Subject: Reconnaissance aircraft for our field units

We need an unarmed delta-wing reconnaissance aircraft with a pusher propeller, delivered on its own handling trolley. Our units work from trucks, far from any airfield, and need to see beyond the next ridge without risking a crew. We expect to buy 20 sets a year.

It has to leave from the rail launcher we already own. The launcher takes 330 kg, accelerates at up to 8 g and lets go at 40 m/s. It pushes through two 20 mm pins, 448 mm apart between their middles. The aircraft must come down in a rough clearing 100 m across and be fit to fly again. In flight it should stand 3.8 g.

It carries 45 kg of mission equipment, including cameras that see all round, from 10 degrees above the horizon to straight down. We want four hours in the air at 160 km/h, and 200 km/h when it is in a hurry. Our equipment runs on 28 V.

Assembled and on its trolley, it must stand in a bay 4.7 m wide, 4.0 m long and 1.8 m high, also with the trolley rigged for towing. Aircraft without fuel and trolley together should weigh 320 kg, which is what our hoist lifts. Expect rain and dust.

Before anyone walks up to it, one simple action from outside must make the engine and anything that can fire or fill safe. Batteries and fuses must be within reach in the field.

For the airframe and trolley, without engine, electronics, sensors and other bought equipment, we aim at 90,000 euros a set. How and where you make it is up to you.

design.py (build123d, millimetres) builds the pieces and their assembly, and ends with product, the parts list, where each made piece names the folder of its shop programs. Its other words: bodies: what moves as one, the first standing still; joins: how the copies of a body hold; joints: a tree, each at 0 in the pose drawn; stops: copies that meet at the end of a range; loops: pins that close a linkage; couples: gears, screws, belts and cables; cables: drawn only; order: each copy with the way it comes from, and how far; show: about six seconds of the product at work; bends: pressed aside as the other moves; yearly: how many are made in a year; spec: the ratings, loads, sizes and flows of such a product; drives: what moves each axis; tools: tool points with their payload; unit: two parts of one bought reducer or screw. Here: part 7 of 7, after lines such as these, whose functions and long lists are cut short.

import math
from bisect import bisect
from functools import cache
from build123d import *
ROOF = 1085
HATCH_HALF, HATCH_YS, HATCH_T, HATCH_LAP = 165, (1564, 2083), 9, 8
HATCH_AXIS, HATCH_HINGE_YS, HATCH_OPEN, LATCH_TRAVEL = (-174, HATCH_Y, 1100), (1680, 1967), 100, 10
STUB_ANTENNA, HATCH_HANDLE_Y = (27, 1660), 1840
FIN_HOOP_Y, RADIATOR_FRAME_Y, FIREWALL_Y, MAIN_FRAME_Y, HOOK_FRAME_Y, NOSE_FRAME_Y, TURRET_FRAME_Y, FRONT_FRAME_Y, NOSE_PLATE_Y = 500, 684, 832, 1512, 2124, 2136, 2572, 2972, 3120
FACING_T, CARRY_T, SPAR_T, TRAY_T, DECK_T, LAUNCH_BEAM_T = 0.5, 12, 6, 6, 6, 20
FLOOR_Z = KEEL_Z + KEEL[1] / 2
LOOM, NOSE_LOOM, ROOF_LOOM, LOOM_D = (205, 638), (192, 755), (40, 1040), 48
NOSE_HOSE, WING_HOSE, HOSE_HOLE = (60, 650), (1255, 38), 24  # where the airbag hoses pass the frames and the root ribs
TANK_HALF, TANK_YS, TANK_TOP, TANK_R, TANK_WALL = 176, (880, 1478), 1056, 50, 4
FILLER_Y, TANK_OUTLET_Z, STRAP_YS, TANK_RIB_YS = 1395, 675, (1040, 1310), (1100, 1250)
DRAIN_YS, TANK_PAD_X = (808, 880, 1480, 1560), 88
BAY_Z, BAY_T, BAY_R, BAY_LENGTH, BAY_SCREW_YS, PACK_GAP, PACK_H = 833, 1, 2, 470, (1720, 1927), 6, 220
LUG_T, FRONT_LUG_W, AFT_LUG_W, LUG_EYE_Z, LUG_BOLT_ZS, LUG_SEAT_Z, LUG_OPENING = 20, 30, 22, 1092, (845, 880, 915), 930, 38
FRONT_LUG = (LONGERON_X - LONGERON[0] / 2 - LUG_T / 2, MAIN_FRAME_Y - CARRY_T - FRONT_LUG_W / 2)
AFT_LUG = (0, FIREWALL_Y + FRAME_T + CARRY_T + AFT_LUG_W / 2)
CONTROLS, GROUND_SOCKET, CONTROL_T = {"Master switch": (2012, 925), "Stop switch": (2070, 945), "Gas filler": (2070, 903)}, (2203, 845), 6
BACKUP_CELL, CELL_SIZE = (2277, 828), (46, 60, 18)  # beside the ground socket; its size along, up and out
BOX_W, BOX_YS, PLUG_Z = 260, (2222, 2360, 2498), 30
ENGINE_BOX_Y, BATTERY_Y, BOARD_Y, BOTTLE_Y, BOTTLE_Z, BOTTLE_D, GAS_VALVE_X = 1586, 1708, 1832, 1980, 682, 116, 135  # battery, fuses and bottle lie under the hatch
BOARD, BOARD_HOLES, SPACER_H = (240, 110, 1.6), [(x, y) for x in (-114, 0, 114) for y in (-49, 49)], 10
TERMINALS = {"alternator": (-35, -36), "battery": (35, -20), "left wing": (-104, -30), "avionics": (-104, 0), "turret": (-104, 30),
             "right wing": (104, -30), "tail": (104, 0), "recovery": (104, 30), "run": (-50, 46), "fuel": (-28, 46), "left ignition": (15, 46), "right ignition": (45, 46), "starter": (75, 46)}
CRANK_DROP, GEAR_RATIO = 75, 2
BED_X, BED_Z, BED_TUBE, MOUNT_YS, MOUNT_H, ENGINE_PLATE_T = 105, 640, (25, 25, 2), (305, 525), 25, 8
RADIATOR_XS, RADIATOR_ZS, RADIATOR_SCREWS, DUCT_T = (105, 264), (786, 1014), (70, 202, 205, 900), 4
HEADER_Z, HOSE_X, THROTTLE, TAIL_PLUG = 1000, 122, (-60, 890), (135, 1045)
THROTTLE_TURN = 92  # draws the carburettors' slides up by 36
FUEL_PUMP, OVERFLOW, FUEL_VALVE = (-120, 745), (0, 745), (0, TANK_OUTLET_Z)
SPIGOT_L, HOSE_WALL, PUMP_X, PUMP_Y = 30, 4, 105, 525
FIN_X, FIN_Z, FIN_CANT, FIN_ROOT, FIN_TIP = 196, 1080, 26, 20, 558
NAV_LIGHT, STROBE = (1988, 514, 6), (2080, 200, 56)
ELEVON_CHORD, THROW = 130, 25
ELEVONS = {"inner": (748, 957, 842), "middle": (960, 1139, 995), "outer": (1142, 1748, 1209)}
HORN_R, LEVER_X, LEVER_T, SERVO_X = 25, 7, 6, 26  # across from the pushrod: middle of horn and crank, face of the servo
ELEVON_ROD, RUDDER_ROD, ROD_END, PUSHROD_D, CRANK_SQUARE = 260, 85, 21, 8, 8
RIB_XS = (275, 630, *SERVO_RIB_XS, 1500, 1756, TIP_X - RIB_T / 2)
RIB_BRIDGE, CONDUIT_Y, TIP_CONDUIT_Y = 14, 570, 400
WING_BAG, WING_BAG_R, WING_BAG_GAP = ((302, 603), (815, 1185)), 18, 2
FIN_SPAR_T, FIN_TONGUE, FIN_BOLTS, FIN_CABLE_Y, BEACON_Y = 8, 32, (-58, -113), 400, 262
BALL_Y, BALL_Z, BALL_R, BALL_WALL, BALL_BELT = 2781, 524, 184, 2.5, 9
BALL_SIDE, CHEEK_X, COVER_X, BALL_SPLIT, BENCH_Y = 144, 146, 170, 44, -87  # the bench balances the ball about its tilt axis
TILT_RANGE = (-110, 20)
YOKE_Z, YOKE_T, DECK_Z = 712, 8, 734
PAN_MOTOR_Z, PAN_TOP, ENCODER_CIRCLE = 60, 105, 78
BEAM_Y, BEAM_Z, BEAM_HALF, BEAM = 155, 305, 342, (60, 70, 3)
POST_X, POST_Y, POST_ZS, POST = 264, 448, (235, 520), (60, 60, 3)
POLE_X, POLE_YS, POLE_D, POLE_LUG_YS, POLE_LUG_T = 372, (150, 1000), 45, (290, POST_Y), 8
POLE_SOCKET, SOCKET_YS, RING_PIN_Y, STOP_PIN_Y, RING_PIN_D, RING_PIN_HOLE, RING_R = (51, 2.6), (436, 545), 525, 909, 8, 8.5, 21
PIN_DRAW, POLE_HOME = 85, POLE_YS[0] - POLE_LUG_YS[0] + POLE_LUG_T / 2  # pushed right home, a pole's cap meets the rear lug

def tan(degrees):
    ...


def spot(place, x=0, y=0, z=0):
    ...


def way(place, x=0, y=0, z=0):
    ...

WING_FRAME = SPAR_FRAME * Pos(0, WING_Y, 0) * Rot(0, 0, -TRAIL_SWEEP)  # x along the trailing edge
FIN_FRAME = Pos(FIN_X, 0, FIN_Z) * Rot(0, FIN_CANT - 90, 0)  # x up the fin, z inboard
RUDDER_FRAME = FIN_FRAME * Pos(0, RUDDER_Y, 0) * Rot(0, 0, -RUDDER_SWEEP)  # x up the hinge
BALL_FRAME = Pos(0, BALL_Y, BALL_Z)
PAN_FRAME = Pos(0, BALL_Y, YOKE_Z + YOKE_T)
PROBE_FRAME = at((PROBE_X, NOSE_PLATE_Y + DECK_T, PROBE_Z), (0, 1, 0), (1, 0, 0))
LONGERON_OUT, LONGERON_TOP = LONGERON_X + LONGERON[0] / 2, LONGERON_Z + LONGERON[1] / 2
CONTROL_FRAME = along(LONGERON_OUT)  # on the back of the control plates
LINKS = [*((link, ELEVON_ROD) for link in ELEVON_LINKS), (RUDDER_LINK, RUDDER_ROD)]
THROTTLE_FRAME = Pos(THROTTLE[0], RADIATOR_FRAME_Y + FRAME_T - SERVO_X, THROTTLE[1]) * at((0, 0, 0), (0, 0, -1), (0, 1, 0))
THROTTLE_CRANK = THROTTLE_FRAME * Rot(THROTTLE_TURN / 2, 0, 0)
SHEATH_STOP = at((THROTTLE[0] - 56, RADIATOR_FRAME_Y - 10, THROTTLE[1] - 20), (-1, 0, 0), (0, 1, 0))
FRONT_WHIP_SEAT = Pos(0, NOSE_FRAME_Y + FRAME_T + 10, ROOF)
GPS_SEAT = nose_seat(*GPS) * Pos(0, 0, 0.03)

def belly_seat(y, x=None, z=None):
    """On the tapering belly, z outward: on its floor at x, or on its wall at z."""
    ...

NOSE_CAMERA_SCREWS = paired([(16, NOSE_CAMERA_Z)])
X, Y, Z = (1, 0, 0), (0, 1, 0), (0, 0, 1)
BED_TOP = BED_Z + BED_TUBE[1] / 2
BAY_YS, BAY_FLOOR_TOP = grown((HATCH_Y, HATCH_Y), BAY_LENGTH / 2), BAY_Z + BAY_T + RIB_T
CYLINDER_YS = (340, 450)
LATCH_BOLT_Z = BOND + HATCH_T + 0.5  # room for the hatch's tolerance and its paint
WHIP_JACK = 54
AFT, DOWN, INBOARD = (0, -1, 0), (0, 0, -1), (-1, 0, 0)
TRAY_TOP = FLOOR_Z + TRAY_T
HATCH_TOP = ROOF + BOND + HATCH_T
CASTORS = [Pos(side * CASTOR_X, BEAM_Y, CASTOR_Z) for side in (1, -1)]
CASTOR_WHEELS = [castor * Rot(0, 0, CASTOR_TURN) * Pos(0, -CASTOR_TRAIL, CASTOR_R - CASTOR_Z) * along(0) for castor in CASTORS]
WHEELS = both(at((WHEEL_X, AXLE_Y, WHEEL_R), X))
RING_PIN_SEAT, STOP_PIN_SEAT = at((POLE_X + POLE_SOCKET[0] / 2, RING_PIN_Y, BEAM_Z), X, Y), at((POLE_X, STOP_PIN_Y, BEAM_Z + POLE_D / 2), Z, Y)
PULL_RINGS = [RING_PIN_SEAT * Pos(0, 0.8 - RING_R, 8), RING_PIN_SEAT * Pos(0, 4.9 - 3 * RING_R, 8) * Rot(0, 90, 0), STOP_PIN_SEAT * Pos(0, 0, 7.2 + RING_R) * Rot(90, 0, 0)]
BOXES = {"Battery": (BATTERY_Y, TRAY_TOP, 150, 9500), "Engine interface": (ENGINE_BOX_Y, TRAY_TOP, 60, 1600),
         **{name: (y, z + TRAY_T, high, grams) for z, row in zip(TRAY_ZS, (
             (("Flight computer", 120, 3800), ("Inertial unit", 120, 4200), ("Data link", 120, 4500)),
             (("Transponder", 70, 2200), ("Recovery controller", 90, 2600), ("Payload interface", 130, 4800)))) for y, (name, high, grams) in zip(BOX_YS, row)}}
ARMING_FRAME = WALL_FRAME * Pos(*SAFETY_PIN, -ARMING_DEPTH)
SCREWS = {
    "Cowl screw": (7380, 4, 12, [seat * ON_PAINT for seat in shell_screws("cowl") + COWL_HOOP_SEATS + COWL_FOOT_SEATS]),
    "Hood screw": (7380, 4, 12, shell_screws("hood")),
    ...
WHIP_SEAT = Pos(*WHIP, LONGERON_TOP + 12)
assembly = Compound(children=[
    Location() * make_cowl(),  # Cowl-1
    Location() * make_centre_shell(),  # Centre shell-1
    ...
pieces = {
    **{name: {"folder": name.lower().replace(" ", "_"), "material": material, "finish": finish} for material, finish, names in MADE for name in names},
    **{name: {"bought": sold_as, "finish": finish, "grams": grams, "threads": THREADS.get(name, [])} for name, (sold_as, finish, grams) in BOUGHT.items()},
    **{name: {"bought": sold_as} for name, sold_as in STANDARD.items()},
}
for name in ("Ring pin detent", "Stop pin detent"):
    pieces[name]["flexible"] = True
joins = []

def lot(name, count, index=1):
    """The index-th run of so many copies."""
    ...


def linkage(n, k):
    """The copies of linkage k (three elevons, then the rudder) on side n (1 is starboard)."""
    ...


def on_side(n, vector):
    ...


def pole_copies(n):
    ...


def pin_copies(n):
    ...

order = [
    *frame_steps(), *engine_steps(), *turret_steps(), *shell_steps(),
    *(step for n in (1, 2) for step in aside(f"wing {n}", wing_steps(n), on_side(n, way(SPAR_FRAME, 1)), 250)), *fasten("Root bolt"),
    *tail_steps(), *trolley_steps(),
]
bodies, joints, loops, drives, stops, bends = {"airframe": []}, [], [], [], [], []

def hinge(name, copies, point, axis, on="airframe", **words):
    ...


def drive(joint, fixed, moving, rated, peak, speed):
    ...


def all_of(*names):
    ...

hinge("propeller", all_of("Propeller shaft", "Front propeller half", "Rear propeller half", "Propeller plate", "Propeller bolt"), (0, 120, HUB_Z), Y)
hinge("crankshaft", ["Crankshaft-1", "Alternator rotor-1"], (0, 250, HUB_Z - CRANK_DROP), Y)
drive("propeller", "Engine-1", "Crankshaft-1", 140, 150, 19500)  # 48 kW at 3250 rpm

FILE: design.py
for n in (1, 2):
    for k, (link, length) in enumerate(LINKS):
        c, axis = linkage(n, k), on_side(n, way(link, 1))
        hinge(c["name"], [*c["skins"], *c["ribs"], c["horn"], *c["pins"], c["balls"][0], c["bolts"][0]], on_side(n, spot(link)), axis, range=[-THROW, THROW])
        hinge(f"{c['name']} crank", [c["shaft"], c["crank"], f"Crank screw-{c['index']}", c["balls"][1], c["bolts"][1]], on_side(n, spot(link, SERVO_X, length)), axis)
        hinge(f"{c['name']} rod", [c["rod"], *c["ends"], *c["nuts"]], on_side(n, spot(link, 0, length, HORN_R)), axis, f"{c['name']} crank")
        loops.append({"between": [f"{c['name']} rod", c["name"]], "at": on_side(n, spot(link, 0, 0, HORN_R)), "axis": axis})
        drive(c["name"], c["servo"], c["shaft"], *((6, 11) if k == 3 else (17, 34)), 150)
    side = ("right", "left")[n - 1]
    hinge(f"{side} wheel", [f"Wheel rim-{n}", f"Wheel tyre-{n}"], spot(WHEELS[n - 1]), X)
    hinge(f"{side} castor", [f"Castor fork-{n}"], spot(CASTORS[n - 1], z=-16), Z)
    hinge(f"{side} castor wheel", [f"Castor rim-{n}", f"Castor tyre-{n}"], spot(CASTOR_WHEELS[n - 1]), way(CASTOR_WHEELS[n - 1], z=1), f"{side} castor")
    hinge(f"{side} pole", pole_copies(n), on_side(n, (POLE_X, RING_PIN_Y, BEAM_Z)), AFT, type="slide", range=[POLE_HOME, POLE_YS[1] - POLE_YS[0]], comes_out=True,
          after={f"{side} {pin}": PIN_DRAW for pin in pin_copies(n)})
    stops.append({"joint": f"{side} pole", "at": POLE_HOME, "between": [f"Pole cap-{n}", f"Rear pole lug-{n}"]})
    for pin, seat, tube, body in (("ring pin", RING_PIN_SEAT, f"Pole socket-{n}", "airframe"), ("stop pin", STOP_PIN_SEAT, f"Tow pole-{n}", f"{side} pole")):
        shank, detent, *_ = copies = pin_copies(n)[pin]
        hinge(f"{side} {pin}", copies, on_side(n, spot(seat)), on_side(n, way(seat, z=1)), body, type="slide", range=[0, PIN_DRAW], comes_out=True, holds_by=[detent, tube])
        stops.append({"joint": f"{side} {pin}", "at": 0, "between": [shank, tube]})
        bends.append([detent, tube])
hinge("throttle", ["Small servo shaft-3", "Servo crank-9", "Crank screw-9"], spot(THROTTLE_FRAME, SERVO_X), AFT, range=[0, THROTTLE_TURN])
drive("throttle", "Small servo-3", "Small servo shaft-3", 6, 11, 90)
hinge("pan", [*all_of("Pan shaft", "Pan rotor", "Lower pan bearing inner", "Upper pan bearing inner", "Bearing clamp", "Bearing clamp screw", "Pan encoder ring", "Slip ring rotor",
                      "Yoke plate", "Yoke screw", "Cheek screw", "Cover screw", "Tilt stator", "Tilt encoder", "Purge screw"),
              *(copy for name in ("Yoke cheek", "Cheek cover", "Tilt housing", "Tilt bearing outer") for copy in lot(name, 2))], spot(PAN_FRAME, z=40), Z)
drive("pan", "Pan stator-1", "Pan rotor-1", 2, 5, 60)
hinge("tilt", [*all_of("Ball body", "Ball cap", "Optical bench", "Thermal camera", "Daylight camera", "Gyro", "Thermal window", "Daylight window", "Trunnion screw", "Bench screw",
                       "Camera screw", "Gyro screw", "Ball cap screw", "Tilt rotor", "Tilt encoder ring", "Tilt buffer", "Tilt buffer sleeve", "Buffer screw"),
               *lot("Trunnion", 2), *lot("Tilt bearing inner", 2)], spot(BALL_FRAME), X, "pan", range=list(TILT_RANGE))
drive("tilt", "Tilt stator-1", "Tilt rotor-1", 0.6, 1.8, 60)
hinge("latch", ["Latch bolt-1"], (0, HATCH_YS[1] + 20, ROOF + LATCH_BOLT_Z + 3), Y, type="slide", range=[0, LATCH_TRAVEL])
drive("latch", "Hatch latch-1", "Latch bolt-1", 100, 150, 30)
hinge("hatch", [*all_of("Parachute hatch", "Hatch core", "Hatch inner skin", "Hatch handle", "Stub antenna", "Stub nut", "Hatch screw"), *lot("Hatch nut", 6), *lot("Hatch hinge leaf", 2)], HATCH_AXIS, AFT,
      range=[0, HATCH_OPEN], after={"latch": LATCH_TRAVEL}, holds_by=["Hatch hinge base-1", "Hatch hinge leaf-1"])


# ================================================================ cables and hoses
def cable(diameter, *points, finish="black rubber", body="airframe"):
    """A cable along straight runs with round bends. A body's name among the points holds for those that follow."""
    route = []
    for point in points:
        if isinstance(point, str):
            body = point
        else:
            route.append((body, Vector(point)))
    runs = [b[1] - a[1] for a, b in zip(route, route[1:])]
    through = [(*route[0], runs[0])]
    for k, (before, after) in enumerate(zip(runs, runs[1:]), 1):
        room = min(before.length * (0.95 if k == 1 else 0.48), after.length * (0.95 if k == len(runs) - 1 else 0.48))
        reach = min(max(5 * diameter * tan(before.get_angle(after) / 2), 2 * diameter), room)
        body, corner = route[k]
        through += [(body, corner - before.normalized() * reach, before), (body, corner + after.normalized() * reach, after)]
    through.append((*route[-1], runs[-1]))
    return {"d": diameter, "finish": finish, "through": [[body, [round(v, 2) for v in point], [round(v, 4) for v in run.normalized()]] for body, point, run in through]}


def terminal(name, x, z, dx=0):
    """From a terminal of the board out to the loom at x, z."""
    tx, ty = TERMINALS[name]
    return [(tx + dx, BOARD_Y + ty, TRAY_TOP + SPACER_H + BOARD[2]), (tx + dx, BOARD_Y + ty, 675), (x, BOARD_Y + ty, z)]


def socket(name, x, dy=0, dz=0):
    """From a box's socket out to the loom at x."""
    y, floor = BOXES[name][:2]
    return [(math.copysign(BOX_W / 2 + 16, x), y + dy, floor + PLUG_Z + dz), (x, y + dy, floor + PLUG_Z + dz)]


def within(frame, n, *points):
    return [on_side(n, spot(frame, *point)) for point in points]


FROM_COMPUTER = [*socket("Flight computer", 200, -6), (200, 2175, 746), (200, 2080, 746)]


def riser(lug, x, *along_roof):
    """Stowed: taped on the roof from its lug to the notch under the hatch"""
    lying_z, y = ROOF + 2.2, HATCH_YS[0] - 5
    return cable(4, (*lug, LUG_EYE_Z), *((*point, lying_z) for point in along_roof), (x, y - 6, lying_z), (x, y + 6, ROOF - 8), (x, BAY_YS[0] + 25, ROOF - 12),
                 (x, BAY_YS[0] + 50, BAY_FLOOR_TOP + PACK_H), finish="#5c7d46 fabric")


def control_back(name, dy=0):
    y, z = CONTROLS[name]
    return [(LONGERON_OUT - 26, y + dy, z), (LONGERON_OUT - 42, y + dy, z)]


def side_cables(n):
    s, plug, low_hose = 3 - 2 * n, RIB_XS[0] + 22, RADIATOR_ZS[0] + 14
    root = within(WING_FRAME, n, (RIB_XS[0] - 22, CONDUIT_Y, 8))[0]
    x, z = TAIL_PLUG[0] * s, TAIL_PLUG[1]
    tail = [(x, RADIATOR_FRAME_Y - 16, z), (x, 640, z), (x + 50 * s, 590, z - 70), (x, 545, z), (x, 450, z), *within(FIN_FRAME, n, (-60, FIN_CABLE_Y), (48, FIN_CABLE_Y))]
    to_tip = [(plug, CONDUIT_Y + 8, 8), (1380, CONDUIT_Y + 8, 8), (1440, TIP_CONDUIT_Y, 8)]
    to_cheek = [*within(PAN_FRAME, n, (-3, 0, PAN_TOP - 39), (-3, 0, 4), (163, 0, 4))]
    return [
        cable(7, *terminal(("right wing", "left wing")[n - 1], 216 * s, 644), (216 * s, root[1], 644), (216 * s, root[1], root[2]), root),
        *(cable(5, *within(WING_FRAME, n, (plug, CONDUIT_Y - 3, z), (rod + SERVO_X + 52, CONDUIT_Y - 3, z), (rod + SERVO_X + 52, ELEVON_CHORD + ELEVON_ROD + 115, 0)))
          for (_, _, rod), z in zip(ELEVONS.values(), (2, 8, 14))),
        cable(3, *within(WING_FRAME, n, *to_tip, (NAV_LIGHT[0], TIP_CONDUIT_Y, 8), (NAV_LIGHT[0], NAV_LIGHT[1] - 15, NAV_LIGHT[2]))),
        cable(3, *within(WING_FRAME, n, *to_tip, (1975, TIP_CONDUIT_Y, 8), (1975, STROBE[1], 2), (2023, STROBE[1], 4), (*STROBE[:2], STROBE[2] - 12), (*STROBE[:2], STROBE[2] - 6))),
        cable(5, *terminal("tail", 196, 625 + 3 * s), (196, 795, 625 + 3 * s), (150, 795, 690), (60, 795, 690), (60, 795, 920), (60 * s, 795, 990), (60 * s, 795, z),
              (x, 745, z), (x, RADIATOR_FRAME_Y + 28, z)),
        cable(4, *FROM_COMPUTER, (210, 1800, 624), (210, 788, 624), (150, 788, 680), (52, 788, 680), (52, 788, 920), (52 * s, 788, 990), (52 * s, 788, z - 7),
              (x, 745, z - 7), (x, RADIATOR_FRAME_Y + 28, z - 7), finish="grey rubber"),  # the rudder servo's bus
        cable(5, *tail, *within(FIN_FRAME, n, (70, 478), (154, 480)), *within(RUDDER_FRAME, n, (97, RUDDER_ROD + 90))),  # four cores: power and bus
        cable(3, *tail, *within(RUDDER_FRAME, n, (55, 48), (480, 48, -2)), *within(FIN_FRAME, n, (510, BEACON_Y), (FIN_TIP - 16, BEACON_Y))),
        cable(3, *terminal(("right ignition", "left ignition")[n - 1], 205, 623 + 2 * s), (205, 740, 623 + 2 * s), (165, 650, 700), (165, 650, 750), (92, 650, 760), (92, 650, 890), (32 * s, 590, 890), (32 * s, 542, 890), finish="yellow rubber"),
        cable(6, (22 * s, 528, 930), (22 * s, 528, 1020), (22 * s, CYLINDER_YS[1] + 8, 1024), finish="red rubber"),
        cable(6, (50 * s, 528, 930), (50 * s, 528, 1018), (60 * s, CYLINDER_YS[0], 1030), (30 * s, CYLINDER_YS[0], 1030), finish="red rubber"),
        cable(22 + 2 * HOSE_WALL, (40 * s, 732, HEADER_Z), ((RADIATOR_XS[0] - 2) * s, 732, HEADER_Z)),
        cable(22 + 2 * HOSE_WALL, (HOSE_X * s, RADIATOR_FRAME_Y - 2, low_hose), (HOSE_X * s, 635, low_hose), (PUMP_X * s, 590, low_hose), (PUMP_X * s, PUMP_Y + 17, low_hose)),
        cable(8, (FUEL_PUMP[0], 784.5, 735), (-160, 700, 722), (-160, CYLINDER_YS[n - 1], 722), (-135, CYLINDER_YS[n - 1], 763), finish="blue rubber"),
        cable(5, spot(SHEATH_STOP), spot(SHEATH_STOP, z=45), (-165, 590, 890), (-175, 490, 890), (-175, CYLINDER_YS[n - 1], 955), (-125, CYLINDER_YS[n - 1], 955), (-125, CYLINDER_YS[n - 1], 897)),
        cable(6, (GAS_VALVE_X, BOTTLE_Y - 22, 690), (GAS_VALVE_X, BOTTLE_Y - 75, 690), (207 * s, BOTTLE_Y - 85, 690), (207 * s, 1570, 652), (207 * s, 1440, 652), (207 * s, 1440, 751.5), (290 * s, 1440, 751.5),
              *within(WING_FRAME, n, (322, *WING_HOSE), (322, WING_BAG[1][1] + 25, 0), (322, WING_BAG[1][1], 0)), finish="blue rubber"),
        riser((FRONT_LUG[0] * s, FRONT_LUG[1]), 50 * s, (120 * s, FRONT_LUG[1]), (50 * s, 1520)),
        cable(3, *within(Location(), n, (POST_X + POST[0] / 2, 466, 372), (345, 470, 366), (408, 490, 335)), f"{('right', 'left')[n - 1]} ring pin",
              *within(PULL_RINGS[0], n, (-RING_R - 1,)), finish="stainless steel"),  # the ring pin's lanyard
        cable(3, *to_cheek, *within(BALL_FRAME, n, (160, 0, 100), (160, 0, 38)), body="pan"),
        *([cable(3, *within(WING_FRAME, n, *to_tip, (1800, TIP_CONDUIT_Y, 8), (1800, 535, 8)))] if n == 1 else
          [cable(2.5, *to_cheek, *within(BALL_FRAME, n, (165, 0, 100), (165, 0, 32), (173, 0, 20), (173, 0, 0)), "tilt", *within(BALL_FRAME, n, (90, 0, 0)), body="pan")]),
    ]


AVIONICS = ("Flight computer", "Inertial unit", "Data link", "Payload interface", "Recovery controller", "Transponder")
TO_TURRET = [*socket("Payload interface", 200, 6), (192, 2545, 850), (192, 2630, 850)]
TO_ROOF = [(ROOF_LOOM[0], y, ROOF_LOOM[1]) for y in (2190, 2098)]
# Rail: 28 V from the alternator (1.5 kW, 54 A), buffered by the battery (12 Ah), on the distribution board, which fuses each branch, the alternator's with 70 A.
#   Alternator, battery and starter each have a red and a black single core of 16 mm2. The master switch works the battery's contactor;
#   the ground socket charges the battery and reaches the data bus.
#   left wing, right wing (15 A): three servos each (4 A peak, driver and position sensor built in) and the lights, through the wing plug
#   tail (7.5 A): both rudder servos (2 A peak) and the beacons, through the tail plugs
#   avionics (15 A): the six boxes in the nose, chained along the port wall; their data bus runs along the starboard wall
#   turret (5 A): cameras and gyro through the slip ring; the payload interface drives the pan and tilt motors (3 A peak) and reads the encoders
#   recovery (5 A): second feed of the recovery controller, which has its own backup cell behind the power panel and works the hatch latch and the gas valve
#   The engine interface, fed from the battery, works the starter's solenoid and the throttle servo and reads the ignition pickup.
#   The flight computer commands and reads the servos by a serial bus (grey), which runs to both wing plugs and both tail plugs.
# Stop circuit: the recovery controller feeds "run" through the safety pin's switch and the stop switch. "run" holds the board's relay in and the fuel valve open;
#   without it the relay grounds both ignitions, each by its own plug, and cuts the current that the engine interface passes to the starter's solenoid, and the fuel is shut off. The safety pin also breaks the leads of hatch latch and gas valve.
# Each coolant hose covers 28 mm of a beaded spigot, under a band clamp that is drawn as part of it
cables = [
    *side_cables(1), *side_cables(2),
    *(cable(8, *terminal("battery", x, 650, dx), *socket("Battery", x, dy)[::-1], finish=finish) for x, dx, dy, finish in ((-172, -5, 9, "red rubber"), (-181, 5, 0, "black rubber"))),
    *(cable(8, *terminal("alternator", x, z, dx), (x, y, z), (x, y, 755), (-58, y, 760), finish=finish)
      for x, z, dx, y, finish in ((-200, 630, -10, 728, "red rubber"), (-209, 624, 10, 714, "black rubber"))),
    cable(4, *socket("Battery", -165, -8, 8), *socket("Engine interface", -165)[::-1], finish="red rubber"),
    cable(3, *control_back("Master switch"), (163, 2012, 790), (163, 1760, 790), *socket("Battery", 163, 8)[::-1]),
    cable(8, (LONGERON_OUT - 16, *GROUND_SOCKET), (160, *GROUND_SOCKET), (180, 2185, 765), (180, 2080, 765), (180, 1790, 765), *socket("Battery", 180, -4)[::-1], finish="red rubber"),
    cable(3, (LONGERON_OUT - 16, GROUND_SOCKET[0] + 8, GROUND_SOCKET[1]), (168, GROUND_SOCKET[0] + 8, GROUND_SOCKET[1]), *socket("Flight computer", 168, 0, 8)[::-1], finish="grey rubber"),
    cable(4, *control_back("Gas filler"), (163, 2070, 800), (GAS_VALVE_X, BOTTLE_Y + 12, 760), (GAS_VALVE_X, BOTTLE_Y + 12, BOTTLE_Z + 22), finish="blue rubber"),
    cable(3, *socket("Recovery controller", 196), (196, 2200, 764), (196, 2098, 764), (163, 2098, 860), *control_back("Stop switch", 6)[::-1]),
    cable(3, *control_back("Stop switch", -6), (163, 2035, 860), *terminal("run", 163, 720)[::-1]),
    cable(4, *socket("Recovery controller", 190, 8), (186, 2530, 842), (186, 2620, 842), (186, 2660, 842), (232, 2664, 842), spot(ARMING_FRAME, 0, 8, -12)),
    cable(3, *terminal("fuel", 200, 634), (200, 808, 634), (120, 808, 660), (22, 808, 660)),
    cable(3, *terminal("starter", 184, 655), *socket("Engine interface", 184, 0, 8)[::-1]),  # the solenoid's current, by the run relay
    cable(3, *(spot(CONTROL_FRAME, BACKUP_CELL[0] + y, BACKUP_CELL[1] - drop, CONTROL_T + 9) for y, drop in ((16, CELL_SIZE[1] / 2), (16, 60), (63, 60))),
          *socket("Recovery controller", 205, -8)[::-1]),  # from the backup cell
    cable(4, (BED_X, 575, BED_TOP), (BED_X, 575, 690), (66, 590, 710), finish="copper"),  # bonds the frame to the engine, past the rubber mounts
    cable(1.5, (29, FILLER_Y, ROOF + 2), (120, FILLER_Y + 40, ROOF + 1), (FRONT_LUG[0], FRONT_LUG[1] - FRONT_LUG_W / 2, ROOF + 2), finish="steel"),  # earths the filler cap
    cable(6, *terminal("avionics", -188, 670), (-188, 2080, 755), (-188, 2175, 755), *socket("Flight computer", -188, -6)[::-1], finish="red rubber"),
    *(cable(4, *socket(a, x, 7, -7), *socket(b, x, -7, 7)[::-1], finish=finish) for a, b in zip(AVIONICS, AVIONICS[1:]) for x, finish in ((-176, "red rubber"), (176, "grey rubber"))),
    cable(4, *terminal("turret", -203, 675), (-203, 2080, 755), (-203, 2300, 755), (-198, 2530, 850), (-192, 2630, 850), (-4, BALL_Y, 890), spot(PAN_FRAME, -4, 0, PAN_TOP + 14), finish="red rubber"),
    *(cable(4, *TO_TURRET, (x, BALL_Y + y, 890), spot(PAN_FRAME, x, y, z)) for x, y, z in ((4, 0, PAN_TOP + 14), (0, -45.5, PAN_MOTOR_Z + 20))),
    cable(3, *TO_TURRET, spot(PAN_FRAME, 110, 0, PAN_TOP + 9), spot(PAN_FRAME, 42, 0, PAN_TOP + 4), finish="grey rubber"),
    *(cable(4, *socket("Flight computer", 205, 0, 8), (205, 2530, 840), (195, 2640, 840), (x, 2900, 840), (x, 3040, 840), (x, 3070, z), (x, y, z), finish="grey rubber")
      for x, y, z in (spot(PROBE_FRAME, z=-26), (0, NOSE_PLATE_Y + DECK_T, NOSE_CAMERA_SCREWS[0][1]))),
    cable(4, *terminal("recovery", 188, 670), (188, 2080, 764), (188, 2200, 764), *socket("Recovery controller", 188)[::-1]),
    cable(4, *socket("Flight computer", 186, -6), (186, 2175, 746), (186, 2080, 746), *socket("Engine interface", 186, 6)[::-1], finish="grey rubber"),
    *(cable(4, *FROM_COMPUTER, (216, 1800, 632), (216, 790, 632), (190, 770, 682), (195 * (3 - 2 * n), 760, 690 + 30 * (n == 1)),
            *within(WING_FRAME, n, (RIB_XS[0] - 80, CONDUIT_Y, 15), (RIB_XS[0] - 22, CONDUIT_Y, 15)), finish="grey rubber") for n in (1, 2)),
    cable(4, *socket("Engine interface", 192, -6), (192, 785, 645), (150, 785, 700), (78, 775, 700), (78, 775, THROTTLE[1]), (78, 721, THROTTLE[1]), spot(THROTTLE_FRAME, SERVO_X + 25, 90), finish="grey rubber"),
    cable(3, *socket("Engine interface", 190, -6, -7), (190, 720, 638), (150, 590, 720), (83, 590, 742), finish="grey rubber"),
    cable(3, *socket("Recovery controller", 184, 0, 8), (170, 2300, 1010), *TO_ROOF, (0, 2098, 1055), (0, 2098, ROOF)),
    cable(3, *socket("Recovery controller", 182, 0, -8), (182, 2200, 756), (182, 2080, 756), (GAS_VALVE_X, BOTTLE_Y, 750), (GAS_VALVE_X, BOTTLE_Y, BOTTLE_Z + 22)),
    cable(3, *socket("Data link", 168, 0, 8), (168, 2430, 1010), *TO_ROOF, (150, 2090, 985), spot(WHIP_SEAT, z=-WHIP_JACK - 28), spot(WHIP_SEAT, z=-WHIP_JACK)),
    cable(3, *socket("Data link", 168, 0, 8), (168, 2430, 1010), (0, 2200, 1005), spot(FRONT_WHIP_SEAT, z=-WHIP_JACK - 28), spot(FRONT_WHIP_SEAT, z=-WHIP_JACK)),
    cable(3, *socket("Transponder", 168, 0, 8), (168, 2222, 1010), *TO_ROOF, (-146, 2085, 1072), (-146, 1920, 1072), (-150, 1815, 1030),  # a slack loop along the hinge
          "hatch", (-146, 1730, 1078), (-100, 1715, 1078), (-15, STUB_ANTENNA[1], 1078), (*STUB_ANTENNA, HATCH_TOP - 19)),
    cable(3, *socket("Inertial unit", 196, 0, 8), (196, 2530, 860), (192, 2640, 860), spot(GPS_SEAT, z=-70), spot(GPS_SEAT, z=-14)),
    cable(1.5, "throttle", spot(THROTTLE_CRANK, 3, 0, HORN_R), "airframe", spot(SHEATH_STOP, z=-12), finish="steel"),  # the sheath forks to both carburettors
    cable(6, (-68, 470, 750), (-105, 470, 750), (-105, 680, 742), (FUEL_PUMP[0], 750, 745), (FUEL_PUMP[0], 784.5, 755)),  # crankcase pulses work the pump
    cable(8, (0, TANK_YS[0] + 10, TANK_OUTLET_Z), (0, TANK_YS[0] + 60, TANK_OUTLET_Z), (0, TANK_YS[0] + 160, FLOOR_Z + 10), finish="blue rubber"),  # weighted pick-up
    cable(8, *socket("Battery", -192, -8), (-192, 790, 648), (-175, 680, 700), (-150, 630, 850), (-92, 545, 935), (-92, 240, 935), (-31, 240, 928), finish="red rubber"),
    cable(8, *socket("Battery", -190, -4, -9), (-190, 790, 636), (-145, 690, 690), (-135, 590, 725), (-77, 590, 727)),  # the starter's return, from the crankcase
    cable(3, *socket("Engine interface", -200, -8, -6), (-200, 780, 642), (-184, 675, 700), (-158, 622, 850), (-100, 545, 935), (-100, 215, 935), (-31, 215, 928)),
    riser(AFT_LUG, 0, (60, AFT_LUG[1]), (150, 940), (150, 1300), (50, 1460), (0, 1500)),
    cable(25 + 2 * HOSE_WALL, (0, 514, HEADER_Z), (0, RADIATOR_FRAME_Y - 2, HEADER_Z)),
    cable(6, (0, 748, HEADER_Z + 38), (OVERFLOW[0], 805, HEADER_Z + 38), (OVERFLOW[0], 805, OVERFLOW[1] + 142)),
    cable(8, (0, TANK_YS[0] - 18, TANK_OUTLET_Z), (0, FIREWALL_Y - FACING_T, TANK_OUTLET_Z), finish="blue rubber"),
    cable(8, (-22, 808, TANK_OUTLET_Z), (FUEL_PUMP[0], 808, TANK_OUTLET_Z), (FUEL_PUMP[0], 808, FUEL_PUMP[1] - 30), finish="blue rubber"),
    cable(8, (0, DRAIN_YS[0], TANK_OUTLET_Z - 35), spot(belly_seat(DRAIN_YS[0], x=0), z=3), finish="blue rubber"),  # from the drain cock
    cable(6, (GAS_VALVE_X, BOTTLE_Y + 22, BOTTLE_Z), (GAS_VALVE_X, 2098, 665), *((NOSE_HOSE[0], y, NOSE_HOSE[1]) for y in (2098, NOSE_FRAME_Y + 40)), finish="blue rubber"),
    cable(3, *within(BALL_FRAME, 1, (6, 0, 0), (32, 0, 0)), body="tilt"),
    cable(2, *within(BALL_FRAME, 1, (6, -60, 0), (20, -60, 0), (20, BENCH_Y, 0)), body="tilt"),
]


def controls(roll, pitch, yaw):
    """Angles of all eight surfaces; the port axes are mirrored."""
    return {**{f"{side} {name} elevon": roll + sign * pitch for side, sign in (("right", 1), ("left", -1)) for name in ELEVONS}, "right rudder": yaw, "left rudder": yaw}


product = {
    "name": "Delta-wing reconnaissance UAV on its handling trolley",
    "yearly": 20,
    "pieces": pieces,
    "bodies": bodies,
    "joins": joins,
    "joints": joints,
    "loops": loops,
    "couples": [{"follows": "crankshaft", "drive": "propeller", "ratio": -GEAR_RATIO, "between": ["Crankshaft-1", "Propeller shaft-1"], "unit": True}],
    "stops": [{"joint": "hatch", "at": 0, "between": ["Parachute hatch-1", "Centre shell-1"]},
              {"joint": "hatch", "at": HATCH_OPEN, "between": ["Hatch hinge leaf-1", "Hatch hinge base-1"]},
              *({"joint": "latch", "at": end, "between": ["Latch bolt-1", "Hatch latch-1"]} for end in (0, LATCH_TRAVEL)), *stops],
    "bends": bends,
    "drives": drives,
    "tools": [{"on": "Turret deck-1", "at": [0, BALL_Y, DECK_Z], "payload_kg": 45}],  # the 45 kg include the turret that is drawn
    "cables": cables,
    "order": order,
    "show": [
        {"move": {**controls(20, 0, 20), "pan": -70, "tilt": -40, "throttle": 30, "propeller": 360}, "seconds": 1.5},
        {"move": {**controls(0, -20, -20), "pan": 20, "tilt": -100, "throttle": 90, "propeller": 1440}, "seconds": 2},
        {"move": {**controls(0, 0, 0), "pan": 0, "tilt": 0, "throttle": 0, "propeller": 2160, "latch": LATCH_TRAVEL}, "seconds": 2},
        {"move": {"hatch": HATCH_OPEN}, "seconds": 1},
    ],
    "spec": {"grams": 320000, "size": [4200, 3550, None], "volts": 28,
             "flows": [{"of": "petrol", "bar": 0.03, "in": [0, FILLER_Y, TANK_TOP - 10], "out": [0, TANK_YS[0] - 16, TANK_OUTLET_Z], "bore": 5}]},
}
